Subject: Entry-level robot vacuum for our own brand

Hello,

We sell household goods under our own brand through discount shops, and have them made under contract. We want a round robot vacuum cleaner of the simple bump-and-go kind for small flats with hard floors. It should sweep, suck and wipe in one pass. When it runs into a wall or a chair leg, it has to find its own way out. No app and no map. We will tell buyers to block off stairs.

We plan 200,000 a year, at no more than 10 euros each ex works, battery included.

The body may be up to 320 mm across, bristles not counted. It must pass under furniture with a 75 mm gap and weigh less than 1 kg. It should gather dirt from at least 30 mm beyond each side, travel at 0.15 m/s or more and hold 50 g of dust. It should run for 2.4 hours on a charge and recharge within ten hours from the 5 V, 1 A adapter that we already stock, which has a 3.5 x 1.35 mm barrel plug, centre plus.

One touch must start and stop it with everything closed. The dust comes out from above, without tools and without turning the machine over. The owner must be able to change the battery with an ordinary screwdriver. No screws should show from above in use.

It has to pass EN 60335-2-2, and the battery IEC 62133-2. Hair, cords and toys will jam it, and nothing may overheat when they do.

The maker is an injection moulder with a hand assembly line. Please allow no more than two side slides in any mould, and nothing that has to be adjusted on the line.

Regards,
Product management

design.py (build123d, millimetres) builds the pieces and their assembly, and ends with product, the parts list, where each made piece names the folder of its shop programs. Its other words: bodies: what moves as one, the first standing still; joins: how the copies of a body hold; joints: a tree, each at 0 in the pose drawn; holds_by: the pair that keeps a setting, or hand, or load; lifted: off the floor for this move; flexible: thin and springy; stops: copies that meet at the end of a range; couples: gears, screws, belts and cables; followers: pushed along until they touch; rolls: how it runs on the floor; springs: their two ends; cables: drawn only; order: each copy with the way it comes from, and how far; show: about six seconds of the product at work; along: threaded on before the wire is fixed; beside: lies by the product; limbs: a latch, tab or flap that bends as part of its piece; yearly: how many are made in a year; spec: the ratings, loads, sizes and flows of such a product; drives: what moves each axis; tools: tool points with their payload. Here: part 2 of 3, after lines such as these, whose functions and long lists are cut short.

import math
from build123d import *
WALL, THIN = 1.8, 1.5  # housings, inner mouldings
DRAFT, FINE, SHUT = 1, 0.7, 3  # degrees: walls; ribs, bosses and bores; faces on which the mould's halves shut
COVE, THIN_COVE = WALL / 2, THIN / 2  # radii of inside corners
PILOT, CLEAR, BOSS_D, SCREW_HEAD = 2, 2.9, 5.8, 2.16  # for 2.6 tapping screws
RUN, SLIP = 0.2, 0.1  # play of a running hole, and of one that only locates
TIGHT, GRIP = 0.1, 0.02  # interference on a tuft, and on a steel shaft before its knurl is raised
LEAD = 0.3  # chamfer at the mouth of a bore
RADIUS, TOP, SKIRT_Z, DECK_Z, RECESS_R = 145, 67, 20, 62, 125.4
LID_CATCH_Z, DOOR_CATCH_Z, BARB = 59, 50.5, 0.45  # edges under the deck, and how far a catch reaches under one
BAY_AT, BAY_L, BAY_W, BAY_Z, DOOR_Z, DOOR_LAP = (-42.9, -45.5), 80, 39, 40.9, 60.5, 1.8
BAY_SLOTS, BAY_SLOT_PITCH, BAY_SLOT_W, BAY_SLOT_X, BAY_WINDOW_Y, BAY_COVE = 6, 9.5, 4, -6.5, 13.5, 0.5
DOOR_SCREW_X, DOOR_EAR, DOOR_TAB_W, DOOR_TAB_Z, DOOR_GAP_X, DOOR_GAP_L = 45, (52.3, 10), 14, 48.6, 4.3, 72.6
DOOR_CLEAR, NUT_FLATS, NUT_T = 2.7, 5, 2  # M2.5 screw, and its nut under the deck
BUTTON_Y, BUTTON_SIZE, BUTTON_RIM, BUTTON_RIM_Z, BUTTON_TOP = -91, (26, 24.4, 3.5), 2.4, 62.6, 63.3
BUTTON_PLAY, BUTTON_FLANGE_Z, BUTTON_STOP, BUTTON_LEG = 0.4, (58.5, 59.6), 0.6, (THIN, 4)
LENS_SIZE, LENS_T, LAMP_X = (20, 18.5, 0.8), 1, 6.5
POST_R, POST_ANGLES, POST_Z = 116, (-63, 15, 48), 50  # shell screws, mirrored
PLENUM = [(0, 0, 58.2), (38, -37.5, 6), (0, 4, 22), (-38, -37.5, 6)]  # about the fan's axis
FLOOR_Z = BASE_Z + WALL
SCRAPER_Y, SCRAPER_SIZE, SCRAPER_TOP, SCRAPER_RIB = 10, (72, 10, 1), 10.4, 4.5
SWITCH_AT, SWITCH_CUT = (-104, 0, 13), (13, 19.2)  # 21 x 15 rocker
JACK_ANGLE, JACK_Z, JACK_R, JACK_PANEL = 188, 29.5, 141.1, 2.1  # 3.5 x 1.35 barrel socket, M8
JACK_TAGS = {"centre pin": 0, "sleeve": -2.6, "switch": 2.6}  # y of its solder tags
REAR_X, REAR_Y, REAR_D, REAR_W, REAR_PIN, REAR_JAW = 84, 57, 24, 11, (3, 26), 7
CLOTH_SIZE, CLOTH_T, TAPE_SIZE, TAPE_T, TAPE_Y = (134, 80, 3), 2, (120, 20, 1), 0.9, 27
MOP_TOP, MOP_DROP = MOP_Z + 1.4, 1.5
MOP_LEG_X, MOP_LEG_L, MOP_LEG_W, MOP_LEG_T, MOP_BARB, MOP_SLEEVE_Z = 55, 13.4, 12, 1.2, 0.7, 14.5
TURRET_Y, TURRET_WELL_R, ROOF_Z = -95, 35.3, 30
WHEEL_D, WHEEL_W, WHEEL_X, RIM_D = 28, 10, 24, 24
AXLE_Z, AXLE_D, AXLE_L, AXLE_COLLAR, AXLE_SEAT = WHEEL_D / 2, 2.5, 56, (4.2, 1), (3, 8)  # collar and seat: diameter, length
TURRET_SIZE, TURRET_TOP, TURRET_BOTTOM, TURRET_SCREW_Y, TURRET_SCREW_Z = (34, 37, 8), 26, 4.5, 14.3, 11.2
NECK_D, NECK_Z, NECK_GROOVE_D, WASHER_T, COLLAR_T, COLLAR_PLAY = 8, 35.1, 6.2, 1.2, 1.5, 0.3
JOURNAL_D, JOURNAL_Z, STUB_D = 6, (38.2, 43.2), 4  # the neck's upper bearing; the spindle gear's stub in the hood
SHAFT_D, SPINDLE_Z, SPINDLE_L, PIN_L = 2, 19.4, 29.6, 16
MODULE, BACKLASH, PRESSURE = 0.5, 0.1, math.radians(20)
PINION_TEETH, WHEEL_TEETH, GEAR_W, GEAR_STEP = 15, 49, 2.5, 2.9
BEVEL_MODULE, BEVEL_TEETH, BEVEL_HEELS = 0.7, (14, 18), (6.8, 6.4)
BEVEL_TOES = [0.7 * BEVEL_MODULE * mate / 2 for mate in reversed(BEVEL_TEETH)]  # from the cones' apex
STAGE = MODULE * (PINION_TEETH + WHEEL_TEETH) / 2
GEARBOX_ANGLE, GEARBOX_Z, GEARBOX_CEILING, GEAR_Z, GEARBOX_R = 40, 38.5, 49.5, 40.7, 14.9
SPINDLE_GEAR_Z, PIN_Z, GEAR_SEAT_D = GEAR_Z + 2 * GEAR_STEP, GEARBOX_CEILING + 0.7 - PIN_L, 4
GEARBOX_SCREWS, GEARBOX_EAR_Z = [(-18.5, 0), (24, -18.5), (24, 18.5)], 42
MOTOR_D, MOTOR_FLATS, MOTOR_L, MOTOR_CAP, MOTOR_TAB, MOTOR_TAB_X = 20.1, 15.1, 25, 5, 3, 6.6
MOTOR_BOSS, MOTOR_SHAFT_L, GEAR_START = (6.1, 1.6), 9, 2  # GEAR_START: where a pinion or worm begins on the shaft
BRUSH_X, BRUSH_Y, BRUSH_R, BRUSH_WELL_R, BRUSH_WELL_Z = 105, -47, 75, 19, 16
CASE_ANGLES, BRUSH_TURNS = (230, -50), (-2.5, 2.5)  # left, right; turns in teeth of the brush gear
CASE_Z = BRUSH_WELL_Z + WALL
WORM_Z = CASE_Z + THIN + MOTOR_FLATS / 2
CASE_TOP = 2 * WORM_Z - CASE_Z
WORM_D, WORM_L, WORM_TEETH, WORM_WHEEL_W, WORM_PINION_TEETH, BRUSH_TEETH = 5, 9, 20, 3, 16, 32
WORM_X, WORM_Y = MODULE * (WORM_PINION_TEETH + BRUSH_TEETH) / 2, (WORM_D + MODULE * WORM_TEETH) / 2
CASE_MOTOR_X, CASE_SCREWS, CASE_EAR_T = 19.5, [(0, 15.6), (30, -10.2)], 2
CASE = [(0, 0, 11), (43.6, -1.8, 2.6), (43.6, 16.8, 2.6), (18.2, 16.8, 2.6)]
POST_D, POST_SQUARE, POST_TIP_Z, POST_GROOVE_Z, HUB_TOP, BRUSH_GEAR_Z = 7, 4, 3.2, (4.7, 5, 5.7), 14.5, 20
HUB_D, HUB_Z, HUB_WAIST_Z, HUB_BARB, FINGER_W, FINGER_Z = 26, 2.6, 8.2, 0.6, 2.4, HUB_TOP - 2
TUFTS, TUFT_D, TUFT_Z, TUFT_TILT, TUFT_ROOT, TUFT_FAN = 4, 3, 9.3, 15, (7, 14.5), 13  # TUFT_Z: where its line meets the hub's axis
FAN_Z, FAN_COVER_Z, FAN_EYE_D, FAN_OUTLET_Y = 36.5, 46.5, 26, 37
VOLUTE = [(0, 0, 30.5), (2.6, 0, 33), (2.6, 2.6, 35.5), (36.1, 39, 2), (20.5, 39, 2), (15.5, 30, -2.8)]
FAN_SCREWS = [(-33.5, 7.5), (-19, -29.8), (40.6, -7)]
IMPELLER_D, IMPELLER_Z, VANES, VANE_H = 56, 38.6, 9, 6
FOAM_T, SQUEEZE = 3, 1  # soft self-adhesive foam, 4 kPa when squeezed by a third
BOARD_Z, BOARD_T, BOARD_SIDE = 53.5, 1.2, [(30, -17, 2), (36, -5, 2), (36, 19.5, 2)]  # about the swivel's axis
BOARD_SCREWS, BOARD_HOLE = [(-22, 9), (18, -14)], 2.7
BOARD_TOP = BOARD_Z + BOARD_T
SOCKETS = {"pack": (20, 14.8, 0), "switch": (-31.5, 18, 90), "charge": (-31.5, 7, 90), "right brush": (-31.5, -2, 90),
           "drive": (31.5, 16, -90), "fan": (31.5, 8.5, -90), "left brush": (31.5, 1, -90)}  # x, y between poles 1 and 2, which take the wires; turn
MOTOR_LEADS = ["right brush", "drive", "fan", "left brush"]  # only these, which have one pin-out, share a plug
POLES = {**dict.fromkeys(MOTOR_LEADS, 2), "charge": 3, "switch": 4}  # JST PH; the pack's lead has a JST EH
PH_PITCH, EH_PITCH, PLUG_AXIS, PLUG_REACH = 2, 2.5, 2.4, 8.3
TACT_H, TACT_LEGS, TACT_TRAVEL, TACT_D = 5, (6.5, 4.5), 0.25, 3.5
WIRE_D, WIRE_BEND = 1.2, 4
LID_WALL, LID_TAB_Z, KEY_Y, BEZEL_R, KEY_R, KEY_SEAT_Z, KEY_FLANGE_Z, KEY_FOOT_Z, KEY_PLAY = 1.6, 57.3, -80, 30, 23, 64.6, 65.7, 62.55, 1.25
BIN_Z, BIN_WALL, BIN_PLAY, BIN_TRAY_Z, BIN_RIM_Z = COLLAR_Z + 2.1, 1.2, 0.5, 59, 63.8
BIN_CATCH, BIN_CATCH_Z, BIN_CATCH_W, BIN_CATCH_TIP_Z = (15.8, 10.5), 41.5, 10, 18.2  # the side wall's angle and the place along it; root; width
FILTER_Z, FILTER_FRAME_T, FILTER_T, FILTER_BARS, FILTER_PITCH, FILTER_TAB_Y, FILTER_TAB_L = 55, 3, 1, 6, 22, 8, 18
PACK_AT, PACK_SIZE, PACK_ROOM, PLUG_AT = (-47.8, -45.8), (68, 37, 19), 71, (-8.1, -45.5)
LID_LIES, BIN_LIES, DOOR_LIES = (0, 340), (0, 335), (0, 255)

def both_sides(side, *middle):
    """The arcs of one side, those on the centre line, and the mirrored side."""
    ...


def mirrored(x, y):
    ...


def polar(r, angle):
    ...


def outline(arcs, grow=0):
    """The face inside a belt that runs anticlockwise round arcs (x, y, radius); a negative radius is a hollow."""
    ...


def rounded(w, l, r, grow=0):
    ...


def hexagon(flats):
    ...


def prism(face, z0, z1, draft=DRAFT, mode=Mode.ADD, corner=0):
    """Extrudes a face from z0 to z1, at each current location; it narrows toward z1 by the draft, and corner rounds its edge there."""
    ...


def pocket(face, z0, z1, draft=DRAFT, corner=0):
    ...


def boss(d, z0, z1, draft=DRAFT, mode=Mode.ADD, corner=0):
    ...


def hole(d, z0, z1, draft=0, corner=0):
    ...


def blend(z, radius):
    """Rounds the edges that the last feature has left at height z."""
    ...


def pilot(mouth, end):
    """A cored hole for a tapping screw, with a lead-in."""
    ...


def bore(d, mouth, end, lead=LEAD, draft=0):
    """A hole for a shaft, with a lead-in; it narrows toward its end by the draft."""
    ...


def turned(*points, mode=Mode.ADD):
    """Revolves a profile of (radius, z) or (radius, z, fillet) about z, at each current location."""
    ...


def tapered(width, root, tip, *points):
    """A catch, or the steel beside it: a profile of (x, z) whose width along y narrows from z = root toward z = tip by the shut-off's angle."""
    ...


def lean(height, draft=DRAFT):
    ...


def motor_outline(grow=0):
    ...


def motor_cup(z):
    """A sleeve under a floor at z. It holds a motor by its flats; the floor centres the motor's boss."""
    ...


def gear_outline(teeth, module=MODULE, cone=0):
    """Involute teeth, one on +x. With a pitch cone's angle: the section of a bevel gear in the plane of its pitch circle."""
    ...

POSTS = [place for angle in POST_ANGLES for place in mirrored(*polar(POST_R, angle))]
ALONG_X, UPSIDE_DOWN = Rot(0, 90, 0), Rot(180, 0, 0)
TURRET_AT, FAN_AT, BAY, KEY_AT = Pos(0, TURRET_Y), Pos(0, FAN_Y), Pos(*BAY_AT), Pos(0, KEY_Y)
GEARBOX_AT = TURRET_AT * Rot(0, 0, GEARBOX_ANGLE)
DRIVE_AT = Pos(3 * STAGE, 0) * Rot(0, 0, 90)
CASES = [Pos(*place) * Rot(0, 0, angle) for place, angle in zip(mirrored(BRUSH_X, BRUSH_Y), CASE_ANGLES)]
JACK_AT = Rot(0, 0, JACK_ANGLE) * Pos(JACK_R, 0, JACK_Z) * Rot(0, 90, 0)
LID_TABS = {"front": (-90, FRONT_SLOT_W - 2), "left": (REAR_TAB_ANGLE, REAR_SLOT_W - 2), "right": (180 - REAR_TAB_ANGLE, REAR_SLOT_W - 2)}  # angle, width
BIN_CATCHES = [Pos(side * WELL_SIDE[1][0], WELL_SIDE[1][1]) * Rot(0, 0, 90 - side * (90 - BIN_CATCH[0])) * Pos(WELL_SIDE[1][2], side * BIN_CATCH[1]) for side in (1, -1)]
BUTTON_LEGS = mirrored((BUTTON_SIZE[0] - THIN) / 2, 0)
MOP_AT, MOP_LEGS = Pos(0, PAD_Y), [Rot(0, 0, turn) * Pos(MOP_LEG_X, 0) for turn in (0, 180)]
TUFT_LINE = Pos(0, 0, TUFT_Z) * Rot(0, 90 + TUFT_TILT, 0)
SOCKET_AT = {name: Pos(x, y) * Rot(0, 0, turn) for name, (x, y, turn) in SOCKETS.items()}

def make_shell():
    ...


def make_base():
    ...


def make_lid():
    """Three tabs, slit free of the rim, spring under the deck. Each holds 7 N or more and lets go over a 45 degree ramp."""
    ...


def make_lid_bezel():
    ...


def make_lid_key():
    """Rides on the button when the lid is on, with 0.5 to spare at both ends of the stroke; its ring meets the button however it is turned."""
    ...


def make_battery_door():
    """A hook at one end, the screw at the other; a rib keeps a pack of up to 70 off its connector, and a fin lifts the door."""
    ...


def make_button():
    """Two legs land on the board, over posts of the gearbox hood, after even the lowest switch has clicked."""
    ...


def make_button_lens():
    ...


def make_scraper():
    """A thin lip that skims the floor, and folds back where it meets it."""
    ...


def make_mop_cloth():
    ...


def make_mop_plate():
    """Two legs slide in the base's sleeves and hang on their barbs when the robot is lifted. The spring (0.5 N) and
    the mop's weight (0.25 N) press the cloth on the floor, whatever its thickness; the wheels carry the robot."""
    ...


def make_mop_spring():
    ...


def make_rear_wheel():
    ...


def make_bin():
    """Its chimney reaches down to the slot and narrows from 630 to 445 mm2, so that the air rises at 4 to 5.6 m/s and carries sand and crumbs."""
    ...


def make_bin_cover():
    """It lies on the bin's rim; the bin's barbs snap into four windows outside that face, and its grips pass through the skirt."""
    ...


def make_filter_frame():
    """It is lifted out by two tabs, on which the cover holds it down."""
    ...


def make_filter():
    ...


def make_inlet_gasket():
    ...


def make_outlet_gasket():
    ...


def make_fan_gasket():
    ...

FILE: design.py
def make_fan_housing():
    floor = FAN_Z + THIN
    with BuildPart() as housing:
        prism(outline(VOLUTE, THIN + 0.2), FAN_Z, FAN_COVER_Z, FINE)
        with Locations(*FAN_SCREWS):
            boss(BOSS_D + 0.4, FAN_Z, FAN_COVER_Z, FINE)
            hole(CLEAR + 0.2, FAN_COVER_Z, FAN_Z, FINE)
        pocket(outline(VOLUTE, 0.1), FAN_COVER_Z, floor, FINE, THIN_COVE)
        with Locations((0, FAN_OUTLET_Y + 10)):
            pocket(rounded(100, 20, 0), FAN_Z, FAN_COVER_Z, -FINE)
        with Locations(Rot(0, 0, 90)):
            motor_cup(FAN_Z)
    return housing.part


def make_fan_cover():
    with BuildPart() as cover:
        with BuildSketch(Plane.XY.offset(FAN_COVER_Z)):
            add(outline(VOLUTE, THIN + 0.2))
            add(outline(PLENUM, 3.2))
            with Locations(*FAN_SCREWS):
                Circle(BOSS_D / 2 + 0.6)
                Circle(CLEAR / 2, mode=Mode.SUBTRACT)
            with Locations((0, FAN_OUTLET_Y + 10)):
                Rectangle(100, 20, mode=Mode.SUBTRACT)
            Circle(FAN_EYE_D / 2, mode=Mode.SUBTRACT)
        extrude(amount=THIN)
        fillet(cover.edges().group_by(Axis.Z)[-1].filter_by(lambda e: e.geom_type == GeomType.CIRCLE and abs(e.radius - FAN_EYE_D / 2) < 0.01), 0.8)
    return cover.part


def make_impeller():
    """It turns anticlockwise; the vanes lean back."""
    plate, inner, outer, seat = 1.2, FAN_EYE_D / 2 - 1, IMPELLER_D / 2 - 0.9, FAN_Z + MOTOR_SHAFT_L - IMPELLER_Z
    with BuildSketch() as vane:
        with BuildLine(mode=Mode.PRIVATE):
            camber = ThreePointArc((inner, 0), polar((inner + outer) / 2, -33), polar(outer, -55))
        SlotArc(camber, 1.25)
    with BuildPart() as impeller:
        turned((0, 0), (IMPELLER_D / 2 + plate, 0), (IMPELLER_D / 2 + plate, plate), (4, plate, plate), (2.6, plate + 2, plate), (2.4, seat + 1.2, 1), (0, seat + 1.2))
        with PolarLocations(0, VANES):
            prism(vane.sketch.face(), plate, plate + VANE_H)
        blend(plate, plate / 2)
        boss(IMPELLER_D, 0, 2 * seat, 0, Mode.INTERSECT)
        bore(SHAFT_D - GRIP, 0, seat)  # the shaft's end sets its height
    return impeller.part


# Travel drive. Each pressed gear and wheel stops on its shaft's end, in a blind bore, or on the axle's collar

def spur_wheel(teeth, z):
    """A wheel with a thinner web between rim and hub."""
    prism(gear_outline(teeth), z, z + GEAR_W, 0)
    rim = MODULE * (teeth / 2 - 4)
    turned((3.2, z), (rim, z), (rim - 0.2, z + 1), (3.4, z + 1), mode=Mode.SUBTRACT)


def make_motor_pinion():
    seat = MOTOR_SHAFT_L - GEAR_START
    with BuildPart() as pinion:
        prism(gear_outline(PINION_TEETH), 0, GEAR_W + 1, 0)
        boss(5.2, GEAR_W + 1, seat + 1.2)
        bore(SHAFT_D - GRIP, 0, seat)
    return pinion.part


def make_cluster_gear():
    with BuildPart() as gear:
        spur_wheel(WHEEL_TEETH, 0)
        prism(gear_outline(PINION_TEETH), GEAR_W, GEAR_STEP + GEAR_W + 0.3, 0)
        bore(SHAFT_D + RUN, 0, GEAR_STEP + GEAR_W + 0.3)
    return gear.part


def make_spindle_gear():
    """Its stub is the spindle's upper journal."""
    foot, shoulder, tip = JOURNAL_Z[1] + SLIP - SPINDLE_GEAR_Z, GEAR_W + 0.3, GEAR_W + 2.3
    with BuildPart() as gear:
        spur_wheel(WHEEL_TEETH, 0)
        boss(5.4, 0, foot)
        turned((0, GEAR_W), (3, GEAR_W), (3, shoulder), (STUB_D / 2, shoulder), (STUB_D / 2, tip - 0.5), (STUB_D / 2 - 0.5, tip), (0, tip))
        bore(SHAFT_D - GRIP, foot, SPINDLE_Z + SPINDLE_L - SPINDLE_GEAR_Z)
    return gear.part


def bevel_gear(teeth, mate, toe, heel, rim_r, hub_d, hub_z):
    """Teeth and hub. The cones' apex is the origin."""
    distance, section = BEVEL_MODULE * mate / 2, gear_outline(teeth, BEVEL_MODULE, math.atan(teeth / mate))
    loft([Pos(0, 0, z) * section.transform_geometry(Matrix([[z / distance, 0, 0, 0], [0, z / distance, 0, 0], [0, 0, 1, 0]])) for z in (toe, heel)], ruled=True)
    boss(2 * rim_r, 0, heel, 0, Mode.INTERSECT)
    boss(hub_d, heel, hub_z)


def make_bevel_pinion():
    end = TURRET_TOP - THIN - RUN - AXLE_Z
    with BuildPart() as gear:
        bevel_gear(*BEVEL_TEETH, BEVEL_TOES[0], BEVEL_HEELS[0], 5.5, 5.6, end)
        bore(SHAFT_D - GRIP, end, SPINDLE_Z - AXLE_Z)
    return gear.part


def make_bevel_wheel():
    end = WHEEL_X - WHEEL_W / 2 - 3.9
    with BuildPart() as gear:
        bevel_gear(*BEVEL_TEETH[::-1], BEVEL_TOES[1], BEVEL_HEELS[1], 6.8, 6.6, end)
        bore(AXLE_SEAT[0] - 2 * GRIP, BEVEL_TOES[1], end)
    return gear.part


def shaft(d, length):
    with BuildPart() as rod:
        boss(d, 0, length, 0)
        chamfer(rod.edges().filter_by(GeomType.CIRCLE), 0.1 * d)
    return rod.part


def make_spindle():  # knurled under both gears
    return shaft(SHAFT_D, SPINDLE_L)


def axle_profile():
    r, end, toe = AXLE_D / 2, AXLE_L / 2, BEVEL_TOES[1]
    (collar, back), (seat, front) = (AXLE_COLLAR[0] / 2, toe - AXLE_COLLAR[1]), (AXLE_SEAT[0] / 2, toe + AXLE_SEAT[1])
    return [(0, -end), (r - LEAD, -end), (r, LEAD - end), (r, back), (collar, back), (collar, toe), (seat, toe), (seat, front), (r, front + 0.6), (r, end - LEAD), (r - LEAD, end), (0, end)]


def make_axle():
    """Knurled under the wheels and on the bevel wheel's seat, which is thicker, so that the bevel wheel passes the end's knurl freely."""
    with BuildPart() as axle:
        turned(*axle_profile())
    return axle.part


def gearbox_outline(grow=0):
    return outline([(0, 0, GEARBOX_R), (3 * STAGE - 2, 0, GEARBOX_R)], grow)


def gearbox_ears():
    with BuildSketch(mode=Mode.PRIVATE) as ears:
        for x, y in GEARBOX_SCREWS:
            add(outline([(x, y, 3.4), (max(x, 0), 0, 9)]))
        add(gearbox_outline())
        with Locations(*GEARBOX_SCREWS):
            Circle(CLEAR / 2, mode=Mode.SUBTRACT)
    return ears.sketch.face()


def make_gearbox_plate():
    floor = GEARBOX_Z + THIN
    with BuildPart() as plate:
        prism(gearbox_ears(), GEARBOX_Z, floor, 0)
        prism(gearbox_outline(-THIN - 0.25), floor, floor + 0.5, 0)  # locates the hood
        pocket(gearbox_outline(-THIN - 1.45), floor + 0.5, floor, 0)
        turned((7.1, GEARBOX_Z), (8.5, GEARBOX_Z), (8.5, GEARBOX_Z - 1.6), (8.1, GEARBOX_Z - 2), (7.1, GEARBOX_Z - 2))  # centres it on the swivel
        boss(JOURNAL_D + 3.2, floor, JOURNAL_Z[1])  # the swivel's upper bush
        bore(JOURNAL_D + RUN, GEARBOX_Z, JOURNAL_Z[1], 0.5, FINE)
        for stage in (1, 2):
            with Locations((stage * STAGE, 0)):
                seat = GEAR_Z + (2 - stage) * GEAR_STEP - 0.1
                boss(GEAR_SEAT_D, floor, seat, FINE)
                boss(5, GEARBOX_Z, PIN_Z - 1.2, FINE)
                bore(SHAFT_D + 0.03 + 2 * lean(seat - PIN_Z, 0.6), seat, PIN_Z, 0.2, 0.6)
        with Locations(DRIVE_AT):
            motor_cup(GEARBOX_Z)
    return plate.part


def make_gearbox_hood():
    floor, top, keeper = GEARBOX_Z + THIN, GEARBOX_CEILING + THIN, GEAR_Z + GEAR_STEP + GEAR_W + 0.5
    with BuildPart() as hood:
        prism(gearbox_ears(), floor, GEARBOX_EAR_Z, 0)
        prism(gearbox_outline(), GEARBOX_EAR_Z, top)
        fillet(hood.edges().group_by(Axis.Z)[-1], THIN_COVE + THIN)
        pocket(gearbox_outline(-THIN), floor, GEARBOX_CEILING, corner=THIN_COVE)
        boss(6, top, BOARD_Z, 0)  # props the board under the switch
        with Locations(GEARBOX_AT.inverse() * Pos(0, BUTTON_Y)), Locations(*BUTTON_LEGS):  # and under the button's legs
            prism(rounded(*BUTTON_LEG, 0), GEARBOX_CEILING, BOARD_Z)
        with Locations((2 * STAGE, 0)):
            boss(5, GEARBOX_CEILING, keeper, 0)
        for stage, mouth in ((1, GEARBOX_CEILING), (2, keeper)):
            with Locations((stage * STAGE, 0)):
                boss(5, top, top + 0.6, 0)
                bore(SHAFT_D + SLIP, mouth, PIN_Z + PIN_L + RUN)
        bore(STUB_D + RUN, GEARBOX_CEILING, top + 0.9, 0.4)
    return hood.part


def axle_hole():
    length = 2 * WHEEL_X - WHEEL_W - 0.8
    return Solid.make_cylinder((AXLE_D + RUN) / 2, length, Plane((-length / 2, 0, AXLE_Z), z_dir=(1, 0, 0)))


def axle_seats(z):
    """Bearing blocks from the axle's level to z, with half of the axle's hole."""
    with Locations(*mirrored(WHEEL_X - WHEEL_W / 2 - 2.1, 0)):
        prism(rounded(3.2, 5.4, 1), AXLE_Z, z, FINE)
    add(axle_hole(), mode=Mode.SUBTRACT)


def make_turret():
    """Its neck runs in the base and, 16 higher, in the gearbox plate. Pushing at a wall with 3 N, it takes 6 mN m to swing
    when greased and 15 when dry; the spindle gives up to 33 before both tyres spin."""
    (foot, tip), journal = JOURNAL_Z, JOURNAL_D / 2 - lean(JOURNAL_Z[1] - JOURNAL_Z[0], FINE)
    ceiling, groove, head = TURRET_TOP - THIN, NECK_GROOVE_D / 2, NECK_Z + COLLAR_T + SLIP
    with BuildPart() as turret:
        prism(rounded(*TURRET_SIZE), AXLE_Z, TURRET_TOP)
        fillet(turret.edges().group_by(Axis.Z)[-1], THIN_COVE + THIN)
        pocket(rounded(*TURRET_SIZE, -THIN), AXLE_Z, ceiling, corner=THIN_COVE)
        axle_seats(ceiling)
        with Locations((0, TURRET_SCREW_Y), (0, -TURRET_SCREW_Y)):
            boss(BOSS_D + 0.4, ceiling, AXLE_Z, FINE)
            boss(4.6, AXLE_Z, AXLE_Z - 1, 0)  # locates the cap
            pilot(AXLE_Z - 1, ceiling)
        turned((0, TURRET_TOP), (NECK_D / 2, TURRET_TOP), (NECK_D / 2 - lean(NECK_Z - TURRET_TOP, FINE), NECK_Z), (groove, NECK_Z), (groove, head),
               (groove + BARB, head), (groove + BARB, head + 0.3), (JOURNAL_D / 2, foot), (journal, tip - LEAD), (journal - LEAD, tip), (0, tip))
        bore(SHAFT_D + RUN, ceiling, TURRET_TOP + 2)
        hole(3, tip, TURRET_TOP + 2, FINE)
    return turret.part


def make_turret_cap():
    floor = TURRET_BOTTOM + THIN
    with BuildPart() as cap:
        prism(rounded(*TURRET_SIZE), AXLE_Z, TURRET_BOTTOM)
        fillet(cap.edges().group_by(Axis.Z)[0], 1.2)
        pocket(rounded(*TURRET_SIZE, -THIN), AXLE_Z, floor, corner=THIN_COVE)
        axle_seats(floor)
        with Locations((0, TURRET_SCREW_Y), (0, -TURRET_SCREW_Y)):
            boss(8, floor, AXLE_Z)
            hole(5.4, TURRET_BOTTOM, TURRET_SCREW_Z, DRAFT)
            hole(4.8, AXLE_Z, AXLE_Z - 1.1)
            hole(CLEAR, TURRET_SCREW_Z, AXLE_Z)
    return cap.part


def make_thrust_washer():
    with BuildPart() as washer:
        boss(16, 0, WASHER_T, 0)
        hole(NECK_D + RUN, 0, WASHER_T)
    return washer.part


def make_turret_collar():
    """A slit ring that springs into the neck's groove."""
    inner = (NECK_GROOVE_D + SLIP) / 2
    with BuildPart() as collar:
        turned((inner + LEAD, 0), (5.2, 0), (5.2, COLLAR_T), (inner, COLLAR_T), (inner, LEAD))
        with Locations((-4, 0)):
            pocket(rounded(4, 1.2, 0), 0, COLLAR_T, 0)
    return collar.part


def make_drive_wheel():
    r, half = RIM_D / 2, WHEEL_W / 2
    side = [(0, half + 0.2), (3, half + 0.2), (3.15, 0.8, THIN_COVE), (r - THIN - 0.1, 0.8, THIN_COVE), (r - THIN, half), (r - 0.3, half), (r, 3.6), (r, 1), (r + 0.5, 0.9)]
    with BuildPart() as wheel:
        turned(*side, (r + 0.6, 0), *[(x, -z, *corner) for x, z, *corner in reversed(side)])
        bore(AXLE_D - 2 * GRIP, -half - 0.2, AXLE_L / 2 - WHEEL_X)
    return wheel.part


def make_tyre():
    r, half = RIM_D / 2 - 0.25, WHEEL_W / 2 - 0.3  # stretched over the rim
    side = [(r + 0.6, 0.9), (r, 1), (r, half), (WHEEL_D / 2, half, 1)]
    with BuildPart() as tyre:
        turned(*side, *[(x, -z, *corner) for x, z, *corner in reversed(side)])
        for z, start in ((0.8, 0), (-0.8, 9)):  # staggered tread
            with PolarLocations(WHEEL_D / 2, 20, start):
                pocket(rounded(1, 1.2, 0), z, math.copysign(half, z), 0)
    return tyre.part


# Side brush units

def case_window():
    """The motor's terminals stand out here."""
    with BuildPart(mode=Mode.PRIVATE) as window:
        with BuildSketch(Plane.YZ.offset(CASE_MOTOR_X + MOTOR_L - 1)):
            with Locations((WORM_Y, WORM_Z)):
                SlotOverall(2 * MOTOR_TAB_X + 3, MOTOR_BOSS[0] + 0.3)
        extrude(amount=4)
    return window.part


def case_half(z):
    """What both halves have: wall, ears, the motor's pocket and the bulkhead that centres its boss."""
    way = math.copysign(1, z - WORM_Z)
    inside = z - way * THIN
    prism(outline(CASE), WORM_Z, z, corner=THIN_COVE + THIN)
    for x, y in CASE_SCREWS:
        prism(outline([(x, y, 3.3), (x, y - math.copysign(5, y), 4.5)]), WORM_Z, WORM_Z + way * CASE_EAR_T, 0)
    pocket(outline(CASE, -THIN), WORM_Z, inside, corner=THIN_COVE)
    with Locations((CASE_MOTOR_X - THIN / 2, WORM_Y + 0.5)):
        prism(rounded(THIN + 0.1, MOTOR_D + 1.5, 0), inside, WORM_Z, FINE)
    for x, length in ((4, 4.2), (16, 2.5)):  # ribs from the slanting wall to the motor
        with Locations((CASE_MOTOR_X + x, WORM_Y - MOTOR_D / 2 - length / 2)):
            prism(rounded(1.4, length, 0), inside, WORM_Z, FINE)
    with Locations((CASE_MOTOR_X, WORM_Y, WORM_Z)):
        Cylinder(MOTOR_BOSS[0] / 2 + 0.05, 2 * THIN + 1, rotation=(0, 90, 0), mode=Mode.SUBTRACT)
    add(case_window(), mode=Mode.SUBTRACT)
    with Locations(*CASE_SCREWS):
        hole(CLEAR, WORM_Z - CASE_EAR_T, WORM_Z + CASE_EAR_T)


def make_brush_case():
    floor = CASE_Z + THIN
    with BuildPart() as case:
        case_half(CASE_Z)
        boss(POST_D + 3.2, CASE_Z, HUB_TOP + 0.5, 0)  # centres it in the base
        boss(POST_D + 3.2, floor, BRUSH_GEAR_Z - 0.1, 0)
        hole(POST_D + RUN + 0.05, BRUSH_GEAR_Z, HUB_TOP, FINE)
        with Locations((WORM_X, 0)):
            boss(5, floor, BRUSH_GEAR_Z - 0.1, 0)
            bore(SHAFT_D + SLIP, BRUSH_GEAR_Z - 0.1, CASE_Z)
    return case.part


def make_brush_case_lid():
    ceiling = CASE_TOP - THIN
    with BuildPart() as lid:
        case_half(CASE_TOP)
        boss(POST_D + 3.2, ceiling, ceiling - 3, 0)
        blend(ceiling, THIN_COVE)
        bore(POST_D + 0.05, ceiling - 3, ceiling, 0.5)
        with Locations((WORM_X, 0)):
            boss(5, ceiling, WORM_Z + WORM_WHEEL_W / 2 + 0.3)
            blend(ceiling, THIN_COVE)
            bore(SHAFT_D + SLIP, WORM_Z + WORM_WHEEL_W / 2 + 0.3, CASE_Z + PIN_L + RUN, 0.5)
    return lid.part


def make_worm():
    """One start, right hand, along x."""
    lead, r, slope = math.pi * MODULE, WORM_D / 2, math.tan(PRESSURE)
    first = (CASE_MOTOR_X - WORM_X - GEAR_START) % lead - 2 * lead
    flank = [(r + depth, lead / 4 + BACKLASH / 2 + depth * slope) for depth in (-1.25 * MODULE, MODULE + 0.1)]
    with BuildPart(mode=Mode.PRIVATE) as groove:
        with BuildLine():
            Helix(lead, lead, r)
        with BuildSketch(Plane.XZ):
            Polygon(*[(x, -z) for x, z in flank], *reversed(flank), align=None)
        sweep(is_frenet=True)
    with BuildPart() as upright:
        Cylinder(r + MODULE, WORM_L, rotation=(0, 0, 135), align=(Align.CENTER, Align.CENTER, Align.MIN))
        for turn in range(int(WORM_L / lead) + 3):
            add(Pos(0, 0, first + turn * lead) * groove.part, mode=Mode.SUBTRACT, clean=False)
        bore(SHAFT_D - GRIP, 0, MOTOR_SHAFT_L - GEAR_START)
    with BuildPart() as worm:
        add(ALONG_X * upright.part)
    return worm.part


def make_worm_wheel():
    top = WORM_Z + WORM_WHEEL_W / 2 - BRUSH_GEAR_Z
    with BuildPart() as gear:
        prism(gear_outline(WORM_PINION_TEETH), 0, top - WORM_WHEEL_W, 0)
        prism(gear_outline(WORM_TEETH), top - WORM_WHEEL_W, top, 0)
        bore(SHAFT_D + RUN, 0, top)
    return gear.part


def make_brush_gear():
    top = CASE_TOP - THIN - RUN
    with BuildPart() as gear:
        prism(gear_outline(BRUSH_TEETH), BRUSH_GEAR_Z, BRUSH_GEAR_Z + GEAR_W, 0)
        boss(POST_D, BRUSH_GEAR_Z + GEAR_W, top, FINE)
        boss(POST_D, BRUSH_GEAR_Z, HUB_TOP, FINE)
        prism(rounded(POST_SQUARE, POST_SQUARE, 0.4), HUB_TOP, POST_GROOVE_Z[2], FINE)
        flat = POST_SQUARE - 2 * lean(HUB_TOP - POST_GROOVE_Z[2], FINE)
        loft([Pos(0, 0, z) * rounded(w, w, 0.3) for z, w in zip((POST_TIP_Z, *POST_GROOVE_Z), (2.4, flat - 0.05, flat - 2 * HUB_BARB, flat - 0.05))], ruled=True)
        hole(4, top, HUB_TOP + 1.4, FINE)
    return gear.part


def finger_windows():
    """The room round the brush hub's two fingers."""
    with BuildPart(mode=Mode.PRIVATE) as windows:
        with Locations(*mirrored(3, 0)):
            prism(rounded(3.1, POST_SQUARE + 0.9, 0), HUB_Z, FINGER_Z, SHUT)
    return windows.part


def fingers(*points):
    finger = tapered(FINGER_W, FINGER_Z, HUB_Z, *points)
    return [Rot(0, 0, turn) * finger for turn in (0, 180)]

def hub_moulding():
    """The square socket takes the torque; two fingers hang in its walls and click into the post's groove, whose 63 degree flank holds 7 N."""
    r, floor, side, (low, crest, high) = HUB_D / 2, HUB_Z + THIN, (POST_SQUARE + SLIP) / 2, POST_GROOVE_Z
    with BuildPart() as hub:
        turned((0, HUB_Z), (r - 0.2, HUB_Z, 1.5), (r, HUB_WAIST_Z), (r - 0.15, BRUSH_WELL_Z - 0.8), (r - 1.4, BRUSH_WELL_Z - 0.8), (r - 1.6, floor), (0, floor))
        boss(8.2, floor, HUB_TOP)
        with PolarLocations(r / 2 + 1.9, TUFTS):  # a rib inside and a lug outside for each tuft
            prism(rounded(r - 5.8, TUFT_D + 2, 0), floor, TUFT_Z + 0.5)
        with PolarLocations(r + 0.5, TUFTS):
            prism(rounded(4, TUFT_D + 2, 0), HUB_WAIST_Z, HUB_Z)
        with PolarLocations(0, TUFTS), Locations(TUFT_LINE):
            hole(4 * TUFT_D, TUFT_ROOT[1], HUB_D)
        pocket(rounded(2 * side, 2 * side, 0.4), HUB_TOP, crest, FINE)
        pocket(rounded(2 * side, 2 * side, 0.4), HUB_Z, crest, 0)
        add(finger_windows(), mode=Mode.SUBTRACT)
        add(fingers((side - 0.02, FINGER_Z), (side - 0.1, high), (side - 0.1 - HUB_BARB, crest), (side - 0.1, low), (side + 0.1, floor), (side + 0.9, floor), (side + 1.1, FINGER_Z)))
    return hub.part


def make_brush_hub():
    """The tufts' holes are drilled, and point down at the floor."""
    r = (TUFT_D - TIGHT) / 2
    with BuildPart() as hub:
        add(hub_moulding())
        with PolarLocations(0, TUFTS), Locations(TUFT_LINE):
            turned((0, TUFT_ROOT[0] - lean(r, 31)), (r, TUFT_ROOT[0]), (r, HUB_D), (0, HUB_D), mode=Mode.SUBTRACT)
    return hub.part


# Board

def ph_poles(count):
    """The poles of a JST PH socket; the origin lies between the first two."""
    return [Pos(PH_PITCH * (0.5 - k), 0) for k in range(count)]


def make_main_board():
    with BuildPart() as board:
        prism(outline(both_sides(BOARD_SIDE)), 0, BOARD_T, 0)
        with Locations(*BOARD_SCREWS):
            hole(BOARD_HOLE, 0, BOARD_T)
        with Locations(*[SOCKET_AT[name] * pole for name, count in POLES.items() for pole in ph_poles(count)]):
            hole(0.75, 0, BOARD_T)
        with Locations(SOCKET_AT["pack"]), GridLocations(EH_PITCH, 0, 2, 1):
            hole(1, 0, BOARD_T)
        with Locations((0, BUTTON_Y - TURRET_Y)), GridLocations(*TACT_LEGS, 2, 2):
            hole(1.1, 0, BOARD_T)
    return board.part


# Bought parts

def make_motor():
    """The tab on +x is plus: with the red wire there, the shaft turns anticlockwise, seen from its end."""
    with BuildPart() as motor:
        prism(motor_outline(), 0, MOTOR_CAP - MOTOR_L, 0)
        fillet(motor.edges().group_by(Axis.Z)[-1], 0.9)
        prism(motor_outline(-0.5), MOTOR_CAP - MOTOR_L, -MOTOR_L, 0)
        boss(MOTOR_BOSS[0], -MOTOR_L - MOTOR_TAB / 2, MOTOR_BOSS[1], 0)
        hole(SHAFT_D + 0.04, -2.6, MOTOR_BOSS[1])
        with Locations(*mirrored(MOTOR_TAB_X, 0)):
            prism(rounded(0.4, 2, 0), -MOTOR_L, -MOTOR_L - MOTOR_TAB, 0)
    return motor.part


def make_motor_shaft():
    with BuildPart() as rod:
        boss(SHAFT_D, -2.5, MOTOR_SHAFT_L, 0)
        chamfer(rod.edges().group_by(Axis.Z)[-1], 0.2)
    return rod.part


def make_screw(length):
    with BuildPart() as screw:
        turned((0, -length), (0.25, -length), (1.3, 2.08 - length), (1.3, 0), (2.45, 0), (2.45, 1.25), (1.65, SCREW_HEAD), (0, SCREW_HEAD))
        with Locations(Rot(0, 0, 0), Rot(0, 0, 90)):
            pocket(rounded(2.6, 0.6, 0), SCREW_HEAD, 1, 0)
    return screw.part


def make_door_screw():
    with BuildPart() as screw:
        turned((0, -6), (0.95, -6), (1.25, -5.7), (1.25, 0), (2.5, 0), (2.5, 0.94), (1.45, 2.1), (0, 2.1))
        with Locations(Rot(0, 0, 0), Rot(0, 0, 90)):
            pocket(rounded(2.6, 0.6, 0), 2.1, 1, 0)
    return screw.part


def make_door_nut():
    with BuildPart() as nut:
        prism(hexagon(NUT_FLATS), 0, NUT_T, 0)
        hole(2.5, 0, NUT_T)
    return nut.part


def make_tuft():
    """Along x from the hub's axis. It is straight, and would end 11 below the floor, which bends it as drawn."""
    strand, way = 0.55, Plane(TUFT_LINE).z_dir
    with BuildPart() as tuft:
        with Locations(TUFT_LINE):
            boss(TUFT_D, TUFT_ROOT[0], TUFT_ROOT[1] + 2, 0)
        roots = sorted([(0, 0), *[polar(1.15, 11 + 45 * k) for k in range(8)]])
        for k, (y, up) in enumerate(roots):
            start, side = Vector(spot(TUFT_LINE, up, y, TUFT_ROOT[1] + 1.5)), TUFT_FAN * (k / (len(roots) - 1) - 0.5)
            knee, tip = start + way * (strand / 2 - start.Z) / way.Z, Vector(math.sqrt(BRUSH_R ** 2 - side ** 2), side, strand / 2)
            add(Solid.sweep(Face(Wire.make_circle(strand / 2, Plane(start, z_dir=way))), Edge.make_bezier(start, knee, (knee + tip) / 2, tip)))
    return tuft.part


def make_pack():
    length, width, height = PACK_SIZE
    with BuildPart() as pack:
        with BuildSketch(Plane.YZ):
            SlotOverall(width, height)
        extrude(amount=length / 2, both=True)
        fillet(pack.faces().filter_by(Axis.X).edges(), 1.5)
    return pack.part


def make_pack_socket():
    with BuildPart() as socket:
        prism(rounded(7.5, 10, 0.5), 0, 5.8, 0)
        with Locations((0, 2.5)):
            pocket(rounded(5.8, 6, 0), 0.9, 4.9, 0)
    return socket.part


def make_pack_plug():
    with BuildPart() as plug:
        with Locations((0, 3.5)):
            prism(rounded(5.8 + 2 * GRIP, 8, 0), 0.9, 4.9, 0)
        with Locations((0, 7)):
            prism(rounded(7, 1.2, 0), 0.9, 5.6, 0)
    return plug.part


def make_ph_socket(poles=2):
    more = PH_PITCH * (poles - 2)
    with BuildPart() as socket:
        with Locations((-more / 2, 2.45)):
            prism(rounded(5.9 + more, 7.6, 0), 0, 4.8, 0)
        with Locations((-more / 2, 3.75)):
            pocket(rounded(4.8 + more, 5, 0), 0.6, 4.2, 0)
            pocket(rounded(1.4 + more, 5, 0), 4.2, 4.8, 0)  # keyway
        with Locations(*ph_poles(poles)):
            boss(0.6, 0, -2.6, 0)
    return socket.part


def make_ph_plug(poles=2):
    more = PH_PITCH * (poles - 2)
    with BuildPart() as plug:
        with Locations((-more / 2, (1.25 + PLUG_REACH) / 2)):
            prism(rounded(4.8 + more + 2 * GRIP, PLUG_REACH - 1.25, 0), 0.6, 4.2, 0)
            prism(rounded(1.2 + more, PLUG_REACH - 1.25, 0), 4.2, 4.7, 0)
        with Locations((-more / 2, PLUG_REACH - 0.4)):
            prism(rounded(5.8 + more, 0.8, 0), 0.6, 4.7, 0)
    return plug.part


def make_eh_socket():
    with BuildPart() as socket:
        with Locations((0, 2.6)):
            prism(rounded(7.5, 8.2, 0), 0, 4.3, 0)
        with Locations((0, 4.2)):
            pocket(rounded(6.4, 5, 0), 0.5, 3.8, 0)
            pocket(rounded(1.4, 5, 0), 3.8, 4.3, 0)  # keyway
        with GridLocations(EH_PITCH, 0, 2, 1):
            boss(0.7, 0, -3, 0)
    return socket.part


def make_eh_plug():
    with BuildPart() as plug:
        with Locations((0, (1.7 + PLUG_REACH) / 2)):
            prism(rounded(6.4 + 2 * GRIP, PLUG_REACH - 1.7, 0), 0.5, 3.8, 0)
            prism(rounded(1.2, PLUG_REACH - 1.7, 0), 3.8, 4.2, 0)
        with Locations((0, PLUG_REACH - 0.4)):
            prism(rounded(7.5, 0.8, 0), 0.5, 4.2, 0)
    return plug.part


def make_tact_switch():
    with BuildPart() as body:
        prism(rounded(6, 6, 0), 0, 3.5, 0)
        hole(TACT_D + 0.2, 2.2, 3.5)
        with GridLocations(*TACT_LEGS, 2, 2):
            prism(rounded(0.6, 0.7, 0), 1.3, -3.5, 0)
    return body.part


def make_tact_plunger():
    with BuildPart() as plunger:
        boss(TACT_D, 2.7, TACT_H, 0)
        chamfer(plunger.edges().group_by(Axis.Z)[-1], 0.15)
    return plunger.part


def make_rocker_housing():
    width, length = SWITCH_CUT
    with BuildPart() as housing:
        prism(rounded(21, 15, 1), 0, 2, 0)
        chamfer(housing.edges().group_by(Axis.Z)[-1], 0.5)
        prism(rounded(length - 0.3, width - 0.3, 0), 0, -12.5, 0)
        with BuildSketch(Plane.XZ):  # snap wedges
            Polygon((length / 2 - 0.2, -0.8), (length / 2 + 0.55, -2.9), (length / 2 - 0.2, -8.1), align=None)
            mirror(about=Plane.YZ)
        extrude(amount=2.9, both=True)
        pocket(rounded(length - 2.3, width - 1.7, 0), -4.6, 2, 0)
        with Locations((0, 0, 1)):
            Cylinder(0.65, width - 0.8, rotation=(90, 0, 0), mode=Mode.SUBTRACT)
        with Locations((0, 0), (7, 0)):
            prism(rounded(0.8, 4.8, 0), -12.5, -20, 0)
    return housing.part


def make_rocker():
    r = SWITCH_CUT[1] / 2 - 1.3
    with BuildPart() as level:
        with BuildSketch(Plane.XZ):
            Circle(r)
            Polygon((0, 1.3), (r, 1.3 + lean(r, 10)), (r, -2), (-r, -2), (-r, 1.3 + lean(r, 10)), align=None, mode=Mode.INTERSECT)
        extrude(amount=SWITCH_CUT[0] / 2 - 1, both=True)
        Cylinder(0.6, SWITCH_CUT[0] - 0.9, rotation=(90, 0, 0))
    with BuildPart() as rocker:  # off
        add(Pos(0, 0, 1) * Rot(0, -10, 0) * level.part)
    return rocker.part


def make_jack():
    with BuildPart() as jack:
        boss(8, 0, -12, 0)
        prism(rounded(9, 7.3, 0), 0, -12, 0, Mode.INTERSECT)
        boss(10.2, 0, 1.5, 0)
        chamfer(jack.edges().group_by(Axis.Z)[-1], 0.5)
        hole(3.9, 1.5, -7.5)
        boss(1.3, -7.5, 0.5, 0)
        with Locations(*[(0, y) for y in JACK_TAGS.values()]):
            prism(rounded(1.6, 0.3, 0), -12, -17, 0)
    return jack.part


def make_jack_nut():
    with BuildPart() as nut:
        with BuildSketch():
            RegularPolygon(5, 6, major_radius=False, rotation=30)
            Circle(4.02, mode=Mode.SUBTRACT)
        extrude(amount=-2)
    return nut.part


def make_tape():
    with BuildPart() as tape:
        prism(rounded(*TAPE_SIZE), 0, TAPE_T, 0)
    return tape.part


# Places

def spot(place, x=0, y=0, z=0):
    return tuple((place * Pos(x, y, z)).position)


def laid_down(at, lowest):
    return Pos(*at, -lowest) * Rot(0, 0, 180)


AXLE_AT, BOARD_AT = TURRET_AT * Pos(0, 0, AXLE_Z), TURRET_AT * Pos(0, 0, BOARD_TOP)
DRIVE_MOTOR, FAN_MOTOR = GEARBOX_AT * DRIVE_AT * Pos(0, 0, GEARBOX_Z), FAN_AT * Rot(0, 0, 90) * Pos(0, 0, FAN_Z)
BRUSH_MOTORS = [case * Location(Plane((CASE_MOTOR_X, WORM_Y, WORM_Z), x_dir=(0, -1, 0), z_dir=(-1, 0, 0))) for case in CASES]
BRUSHES = [case * Rot(0, 0, turn * 360 / BRUSH_TEETH) for case, turn in zip(CASES, BRUSH_TURNS)]
ROCKER_AT = Pos(*SWITCH_AT) * Rot(0, 0, -90) * UPSIDE_DOWN
LID_HIGH = TOP - LID_TAB_Z
LID_DROP, BIN_DROP, DOOR_DROP = LID_TAB_Z, FLOOR_Z - LID_HIGH, DOOR_TAB_Z - LID_HIGH
LID_AT, BIN_AT, DOOR_AT = laid_down(LID_LIES, LID_DROP), laid_down(BIN_LIES, BIN_DROP), laid_down(DOOR_LIES, DOOR_DROP)
CARRY = {"lid": 75, "bin": 90, "door": 150}

if __name__ == "__main__":
    motor, motor_shaft, cluster, gear_pin = make_motor(), make_motor_shaft(), make_cluster_gear(), shaft(SHAFT_D, PIN_L)
    case, case_lid, worm, worm_wheel, brush_gear = make_brush_case(), make_brush_case_lid(), make_worm(), make_worm_wheel(), make_brush_gear()
    hub, tuft, drive_wheel, tyre, rear_wheel = make_brush_hub(), make_tuft(), make_drive_wheel(), make_tyre(), make_rear_wheel()
    short_screw, screw, long_screw = make_screw(8), make_screw(10), make_screw(18)
    socket, plug, tape = make_ph_socket(), make_ph_plug(), make_tape()
    assembly = Compound(children=[
        Location() * make_base(),  # Base-1
        Location() * make_shell(),  # Shell-1
        *[Pos(*p, POST_Z - 2) * UPSIDE_DOWN * screw for p in POSTS],  # Shell screw
        TURRET_AT * make_turret(),  # Turret-1
        TURRET_AT * make_turret_cap(),  # Turret cap-1
        *[TURRET_AT * Pos(0, side * TURRET_SCREW_Y, TURRET_SCREW_Z) * UPSIDE_DOWN * short_screw for side in (1, -1)],  # Turret screw
        TURRET_AT * Pos(0, 0, TURRET_TOP) * make_thrust_washer(),  # Thrust washer-1
        TURRET_AT * Pos(0, 0, NECK_Z) * make_turret_collar(),  # Turret collar-1
        AXLE_AT * ALONG_X * make_axle(),  # Axle-1
        AXLE_AT * ALONG_X * Rot(0, 0, 180 / BEVEL_TEETH[1]) * make_bevel_wheel(),  # Bevel wheel-1
        *[AXLE_AT * Rot(0, 0, turn) * Pos(WHEEL_X, 0) * ALONG_X * drive_wheel for turn in (0, 180)],  # Drive wheel
        *[AXLE_AT * Pos(*p) * ALONG_X * tyre for p in mirrored(WHEEL_X, 0)],  # Tyre
        TURRET_AT * Pos(0, 0, SPINDLE_Z) * make_spindle(),  # Spindle-1
        AXLE_AT * make_bevel_pinion(),  # Bevel pinion-1
        GEARBOX_AT * Pos(0, 0, SPINDLE_GEAR_Z) * make_spindle_gear(),  # Spindle gear-1
        GEARBOX_AT * Pos(2 * STAGE, 0, GEAR_Z) * cluster,  # Cluster gear-1
        GEARBOX_AT * Pos(STAGE, 0, GEAR_Z + GEAR_STEP) * cluster,  # Cluster gear-2
        *[GEARBOX_AT * Pos(stage * STAGE, 0, PIN_Z) * gear_pin for stage in (2, 1)],  # Gear pin
        GEARBOX_AT * make_gearbox_plate(),  # Gearbox plate-1
        GEARBOX_AT * make_gearbox_hood(),  # Gearbox hood-1
        *[GEARBOX_AT * Pos(*p, GEARBOX_EAR_Z) * screw for p in GEARBOX_SCREWS],  # Gearbox screw
        DRIVE_MOTOR * motor,  # Drive motor-1
        DRIVE_MOTOR * motor_shaft,  # Drive motor shaft-1
        DRIVE_MOTOR * Pos(0, 0, GEAR_START) * Rot(0, 0, -90) * make_motor_pinion(),  # Motor pinion-1
        *[place * case for place in CASES],  # Brush case
        *[place * case_lid for place in CASES],  # Brush case lid
        *[place * Pos(*p, WORM_Z + CASE_EAR_T) * screw for place in CASES for p in CASE_SCREWS],  # Case screw
        *[place * motor for place in BRUSH_MOTORS],  # Brush motor
        *[place * motor_shaft for place in BRUSH_MOTORS],  # Brush motor shaft
        *[place * Pos(0, 0, GEAR_START) * ALONG_X.inverse() * worm for place in BRUSH_MOTORS],  # Worm
        *[place * Pos(WORM_X, 0, BRUSH_GEAR_Z) * worm_wheel for place in CASES],  # Worm wheel
        *[place * Pos(WORM_X, 0, CASE_Z) * shaft(SHAFT_D, PIN_L) for place in CASES],  # Worm wheel pin
        *[place * brush_gear for place in BRUSHES],  # Brush gear
        *[place * hub for place in BRUSHES],  # Brush hub
        *[place * Rot(0, 0, k * 360 / TUFTS) * tuft for place in BRUSHES for k in range(TUFTS)],  # Tuft
        FAN_AT * make_fan_housing(),  # Fan housing-1
        FAN_AT * make_fan_cover(),  # Fan cover-1
        FAN_AT * Pos(0, 0, FAN_COVER_Z + THIN) * make_fan_gasket(),  # Fan gasket-1
        *[FAN_AT * Pos(*p, FAN_COVER_Z + THIN) * long_screw for p in FAN_SCREWS],  # Fan screw
        FAN_MOTOR * motor,  # Fan motor-1
        FAN_MOTOR * motor_shaft,  # Fan motor shaft-1
        FAN_AT * Pos(0, 0, IMPELLER_Z) * make_impeller(),  # Impeller-1
        *[Pos(*p, REAR_D / 2) * ALONG_X * rear_wheel for p in mirrored(REAR_X, REAR_Y)],  # Rear wheel
        *[Pos(*p, REAR_D / 2) * ALONG_X * Pos(0, 0, -REAR_PIN[1] / 2) * shaft(*REAR_PIN) for p in mirrored(REAR_X, REAR_Y)],  # Rear axle
        TURRET_AT * Pos(0, 0, BOARD_Z) * make_main_board(),  # Main board-1
        *[BOARD_AT * Pos(*p) * short_screw for p in BOARD_SCREWS],  # Board screw
        *[BOARD_AT * SOCKET_AT[name] * socket for name in MOTOR_LEADS],  # Board socket
        *[BOARD_AT * SOCKET_AT[name] * plug for name in MOTOR_LEADS],  # Lead plug
        BOARD_AT * SOCKET_AT["charge"] * make_ph_socket(POLES["charge"]),  # Three-pole board socket-1
        BOARD_AT * SOCKET_AT["charge"] * make_ph_plug(POLES["charge"]),  # Three-pole lead plug-1
        BOARD_AT * SOCKET_AT["switch"] * make_ph_socket(POLES["switch"]),  # Four-pole board socket-1
        BOARD_AT * SOCKET_AT["switch"] * make_ph_plug(POLES["switch"]),  # Four-pole lead plug-1
        BOARD_AT * SOCKET_AT["pack"] * make_eh_socket(),  # Supply socket-1
        BOARD_AT * SOCKET_AT["pack"] * make_eh_plug(),  # Supply plug-1
        Pos(0, BUTTON_Y, BOARD_TOP) * make_tact_switch(),  # Start switch-1
        Pos(0, BUTTON_Y, BOARD_TOP) * make_tact_plunger(),  # Start switch plunger-1
        Pos(0, BUTTON_Y) * make_button(),  # Button-1
        Pos(0, BUTTON_Y, BUTTON_TOP - LENS_T) * make_button_lens(),  # Button lens-1
        ROCKER_AT * make_rocker_housing(),  # Main switch-1
        ROCKER_AT * make_rocker(),  # Main switch rocker-1
        JACK_AT * make_jack(),  # Charging socket-1
        JACK_AT * Pos(0, 0, -JACK_PANEL) * make_jack_nut(),  # Charging socket nut-1
        Pos(*PACK_AT, BAY_Z + PACK_SIZE[2] / 2) * make_pack(),  # Battery pack-1
        Pos(*PLUG_AT, BAY_Z) * make_pack_socket(),  # Pack socket-1
        Pos(*PLUG_AT, BAY_Z) * make_pack_plug(),  # Pack plug-1
        Pos(0, SCRAPER_Y + SCRAPER_SIZE[2] / 2, SCRAPER_TOP - SCRAPER_SIZE[1] / 2) * Rot(90, 0, 0) * make_scraper(),  # Scraper-1
        MOP_AT * make_mop_plate(),  # Mop plate-1
        MOP_AT * Pos(0, 0, MOP_TOP) * make_mop_spring(),  # Mop spring-1
        *[MOP_AT * Pos(0, side * TAPE_Y, CLOTH_T + TAPE_T) * tape for side in (1, -1)],  # Hook tape
        *[MOP_AT * Pos(0, side * TAPE_Y, CLOTH_T) * tape for side in (1, -1)],  # Loop tape
        MOP_AT * make_mop_cloth(),  # Mop cloth-1
        BIN_AT * make_bin(),  # Bin-1
        BIN_AT * make_bin_cover(),  # Bin cover-1
        BIN_AT * make_filter_frame(),  # Filter frame-1
        BIN_AT * Pos(0, 0, FILTER_Z + FILTER_FRAME_T) * make_filter(),  # Filter-1
        BIN_AT * Pos(0, 0, BIN_Z - FOAM_T) * make_inlet_gasket(),  # Inlet gasket-1
        BIN_AT * Pos(0, 0, BIN_TRAY_Z - FOAM_T) * make_outlet_gasket(),  # Outlet gasket-1
        DOOR_AT * make_battery_door(),  # Battery door-1
        DOOR_AT * Pos(DOOR_SCREW_X, 0, DECK_Z) * make_door_screw(),  # Door screw-1
        BAY * Pos(DOOR_SCREW_X, 0, DOOR_Z - THIN - NUT_T) * make_door_nut(),  # Door nut-1
        LID_AT * make_lid(),  # Lid-1
        LID_AT * KEY_AT * make_lid_bezel(),  # Lid bezel-1
        LID_AT * KEY_AT * make_lid_key(),  # Lid key-1
    ])


def copies(name, count, first=1):
    return [f"{name}-{k}" for k in range(first, first + count)]


def made(name, material, finish):
    return {name: {"folder": name.lower().replace(" ", "_"), "material": material, "finish": finish}}


def motor_pieces(name, winding):
    bought = f"small brushed DC motor 130, 3.7 V, {winding} rpm, with knurled shaft"
    return {name: {"bought": bought, "material": "steel", "finish": "zinc steel", "grams": 16.6},
            f"{name} shaft": {"bought": bought, "material": "steel", "finish": "steel", "grams": 0.27}}


def hinge(name, on, at, axis=(0, 0, 1), **more):
    return {"name": name, "type": "hinge", "on": on, "moves": name, "at": list(at), "axis": list(axis), **more}


def fitting(name, lies, seat=(0, 0), first=()):
    return {"name": name, "type": "turn-slide", "on": "frame", "moves": name, "at": [(lies[0] + seat[0]) / 2, (lies[1] + seat[1]) / 2, 0], "axis": [0, 0, 1],
            "range": {"slide": [0, CARRY[name]], "turn": [0, 180]}, "after": {f"{n}.slide": CARRY[n] for n in (*first, name)}, "loose": True}


def catch(name, piece, lies, root, width, depth, length, turn):
    """A spring catch that hangs from root, a place on its piece whose x points the way of the barb; depth: its extent along that x."""
    corners = [spot(root, x, y, z) for x in depth for y in (-width / 2 - 0.1, width / 2 + 0.1) for z in (-0.05, -length - 0.1)]
    return {"name": name, "of": piece, "box": [list(map(min, *corners)), list(map(max, *corners))], "range": [0, turn],
            "at": list(spot(lies * root)), "axis": list(Vector(spot(lies * root, y=1)) - (lies * root).position)}


def put(*names, way=(0, 0, 1), travel=70):
    return {"put": list(names), "from": list(way), "travel": travel}


def level(z, *corners):
    return [(x, y, z) for x, y in corners]


def wire(colour, *points):
    """A wire along straight runs, with round bends."""
    points = [Vector(p) for p in points]
    ways = [(b - a).normalized() for a, b in zip(points, points[1:])]
    through = [(points[0], ways[0])]
    for corner, a, b in zip(points[1:], ways, ways[1:]):
        back = lean(WIRE_BEND, a.get_angle(b) / 2)
        through += [(corner - a * back, a), (corner + b * back, b)]
    through.append((points[-1], ways[-1]))
    return {"d": WIRE_D, "finish": f"{colour} plastic", "through": [["frame", [round(v, 2) for v in p], [round(v, 3) for v in way]] for p, way in through]}


def twin_lead(start, route, *tails):
    """A red and a black wire. They leave a place along its y, run side by side through the route's corners, and part for their tails."""
    points, side = [start.position, *map(Vector, route)], Vector(spot(start, x=PH_PITCH / 2)) - start.position
    ways = [(b - a).normalized() for a, b in zip(points, points[1:])]
    offsets = [side]
    for a, b in zip(ways, ways[1:]):
        mitre = (a + b).normalized()
        offsets.append(side - a * side.dot(mitre) / a.dot(mitre))
        side -= mitre * 2 * side.dot(mitre)
    return [wire(colour, *[p + offset * sign for p, offset in zip(points, [*offsets, side])], *tail)
            for colour, sign, tail in zip(("red", "black"), (1, -1), tails or ([], []))]


def lead(socket_name, route, *tails):
    """From a plug on the board; the route begins with the length of its straight run."""
    start = BOARD_AT * SOCKET_AT[socket_name] * Pos(0, PLUG_REACH, PLUG_AXIS) * Rot(0, 0 if socket_name in POLES else 180, 0)  # an EH has pole 1 on its other side
    return twin_lead(start, [spot(start, y=route[0]), *route[1:]], *tails)


def dropped(socket_name, way):
    """A route out of a socket at the board's side, down to the base and along a way there."""
    return [abs(way[0][0] - SOCKETS[socket_name][0]) - PLUG_REACH, *level(WIRE_Z, way[0]), *level(LOW_WIRE_Z, *way)]


def motor_tails(place, red, *corners):
    """To a motor's two tabs, the red wire on side red; corners are (y, z) from the tab."""
    return [[spot(place, side * MOTOR_TAB_X, y, z - MOTOR_L - 2) for y, z in corners] for side in (red, -red)]


DOWN, SIDES = (0, 0, -1), ("left", "right")
WHITE, BLACK, GEAR, FOAM = "#e8ebf0 plastic", "#202226 plastic", "#f2efe4 plastic", "#303030 foam"
WORM_AXES = [tuple(Vector(spot(place, z=1)) - place.position) for place in BRUSH_MOTORS]
JACK_OUT = (*polar(1, JACK_ANGLE), 0)
PH_PIECES = {2: ("Board socket", "Lead plug"), 3: ("Three-pole board socket", "Three-pole lead plug"), 4: ("Four-pole board socket", "Four-pole lead plug")}
CONNECTORS = {"pack": ("Supply socket", "Supply plug"), **{name: PH_PIECES[poles] for name, poles in POLES.items()}}
CONNECTOR_COPIES = {name: [f"{piece}-{MOTOR_LEADS.index(name) + 1 if name in MOTOR_LEADS else 1}" for piece in pair] for name, pair in CONNECTORS.items()}
BOARD_SOCKETS = [socket for socket, _ in CONNECTOR_COPIES.values()]
SPUR, BEVEL = WHEEL_TEETH / PINION_TEETH, BEVEL_TEETH[1] / BEVEL_TEETH[0]
WIRE_Z, LOW_WIRE_Z, PLUG_Z, WINDOW_Y = BOARD_TOP + PLUG_AXIS, FLOOR_Z + 2.2, BAY_Z + 2.9, BAY_AT[1] - BAY_WINDOW_Y
CATCHES = [
    *[catch(f"{name} lid tab", "Lid-1", LID_AT, Rot(0, 0, angle) * Pos(RECESS_R - 1.1, 0, TOP - LID_WALL), width, (-0.7, 1.4), TOP - LID_WALL - LID_TAB_Z, 4.2)
      for name, (angle, width) in LID_TABS.items()],
    *[catch(f"{side} bin catch", "Bin-1", BIN_AT, place * Pos(-1.95, 0, BIN_CATCH_Z), BIN_CATCH_W, (-0.9, 2.1), BIN_CATCH_Z - BIN_CATCH_TIP_Z, 3.6) for side, place in zip(SIDES, BIN_CATCHES)],
    catch("door hook", "Battery door-1", DOOR_AT, Pos(-BAY_L / 2 - 1, 0, DOOR_Z) * Rot(0, 0, 180), DOOR_TAB_W - 1, (-0.7, 1.5), DOOR_Z - DOOR_TAB_Z, 4.5),
]
MOP_CATCHES = [catch(f"{side} mop leg", "Mop plate-1", MOP_AT, place * Pos(-MOP_LEG_T / 2, 0, MOP_TOP) * UPSIDE_DOWN, MOP_LEG_W, (-0.7, 1.5), MOP_LEG_L, 3.6)
               for side, place in zip(SIDES, MOP_LEGS)]
DRIVE_DROP, SWITCH_DROP = spot(DRIVE_MOTOR, y=-18)[:2], spot(ROCKER_AT, 3.5)[:2]

product = {
    "name": "Bump-and-go robot vacuum",
    "yearly": 200000,
    "pieces": {
        **made("Base", "ABS", BLACK), **made("Shell", "ABS", WHITE), **made("Lid", "ABS", WHITE), **made("Battery door", "ABS", WHITE),
        **made("Lid bezel", "ABS", "#101014 plastic"), **made("Lid key", "PC", "#14143c plastic"),
        **made("Button", "ABS", "#26282e plastic"), **made("Button lens", "PC", "#aab4c8 plastic"),
        **made("Turret", "acetal (POM)", BLACK), **made("Turret cap", "ABS", BLACK), **made("Thrust washer", "PA6", GEAR), **made("Turret collar", "acetal (POM)", GEAR),
        **made("Axle", "cold-heading steel C10C", "nickel"), **made("Spindle", "cold-heading steel C10C", "nickel"),
        **made("Drive wheel", "ABS", BLACK), **made("Tyre", "rubber NR", "#48484a rubber"), **made("Rear wheel", "acetal (POM)", BLACK),
        **made("Bevel wheel", "acetal (POM)", GEAR), **made("Bevel pinion", "PA6", GEAR), **made("Spindle gear", "acetal (POM)", GEAR),
        **made("Cluster gear", "acetal (POM)", GEAR), **made("Motor pinion", "acetal (POM)", GEAR),
        **made("Gearbox plate", "ABS", "#8a8d92 plastic"), **made("Gearbox hood", "ABS", "#8a8d92 plastic"),
        **made("Brush case", "ABS", "#8a8d92 plastic"), **made("Brush case lid", "ABS", "#8a8d92 plastic"),
        **made("Worm", "acetal (POM)", GEAR), **made("Worm wheel", "PA6", GEAR), **made("Brush gear", "acetal (POM)", GEAR), **made("Brush hub", "PP", BLACK),
        **made("Fan housing", "ABS", BLACK), **made("Fan cover", "ABS", BLACK), **made("Impeller", "ABS", GEAR), **made("Fan gasket", "foam", FOAM),
        **made("Bin", "ABS", "clear"), **made("Bin cover", "PP", "#8a8d92 plastic"), **made("Filter frame", "ABS", BLACK), **made("Filter", "felt", "white felt"),
        **made("Inlet gasket", "foam", FOAM), **made("Outlet gasket", "foam", FOAM),
        **made("Mop plate", "ABS", BLACK), **made("Mop spring", "stainless steel 304", "steel"), **made("Mop cloth", "felt", "#dcdfe2 felt"),  # needled microfibre
        **made("Scraper", "rubber NR", "#c8c8c8 rubber"), **made("Main board", "FR4", "green"),
        **motor_pieces("Drive motor", 7700), **motor_pieces("Brush motor", 7700), **motor_pieces("Fan motor", 13000),
        **{name: {"bought": "TAPPING 2.6x8"} for name in ("Turret screw", "Board screw")},
        **{name: {"bought": "TAPPING 2.6x10"} for name in ("Shell screw", "Gearbox screw", "Case screw")},
        "Fan screw": {"bought": "TAPPING 2.6x18"}, "Door screw": {"bought": "ISO7045 M2.5x6"}, "Door nut": {"bought": "ISO4032 M2.5"},
        "Gear pin": {"bought": "ISO2338 2x16"}, "Worm wheel pin": {"bought": "ISO2338 2x16"}, "Rear axle": {"bought": "ISO2338 3x26"},
        "Tuft": {"bought": "tuft of nylon bristles 0.25, 3 x 70", "material": "PA6", "finish": "black plastic", "grams": 0.3, "flexible": True},
        "Battery pack": {"bought": "lithium-ion pack 1S2P 18650, 3.7 V 3000 mAh, 68 x 37 x 19, with protection board and thermistor that stop the charge outside 0 to 45 C",
                         "material": "steel", "finish": "#2f55b4 plastic", "grams": 88},
        "Pack socket": {"bought": "keyed wire socket, 2 poles, 2.5 mm, 3 A", "material": "PA6", "finish": "white plastic", "grams": 0.4},
        "Pack plug": {"bought": "keyed wire plug, 2 poles, 2.5 mm, 3 A", "material": "PA6", "finish": "white plastic", "grams": 0.3},
        **{socket: {"bought": f"JST S{poles}B-PH-K socket, {poles} poles, 2 A", "material": "PA6", "finish": "white plastic", "grams": round(0.05 + 0.05 * poles, 2)} for poles, (socket, _) in PH_PIECES.items()},
        **{plug: {"bought": f"JST PHR-{poles} plug, {poles} poles, 2 A", "material": "PA6", "finish": "white plastic", "grams": round(0.04 + 0.04 * poles, 2)} for poles, (_, plug) in PH_PIECES.items()},
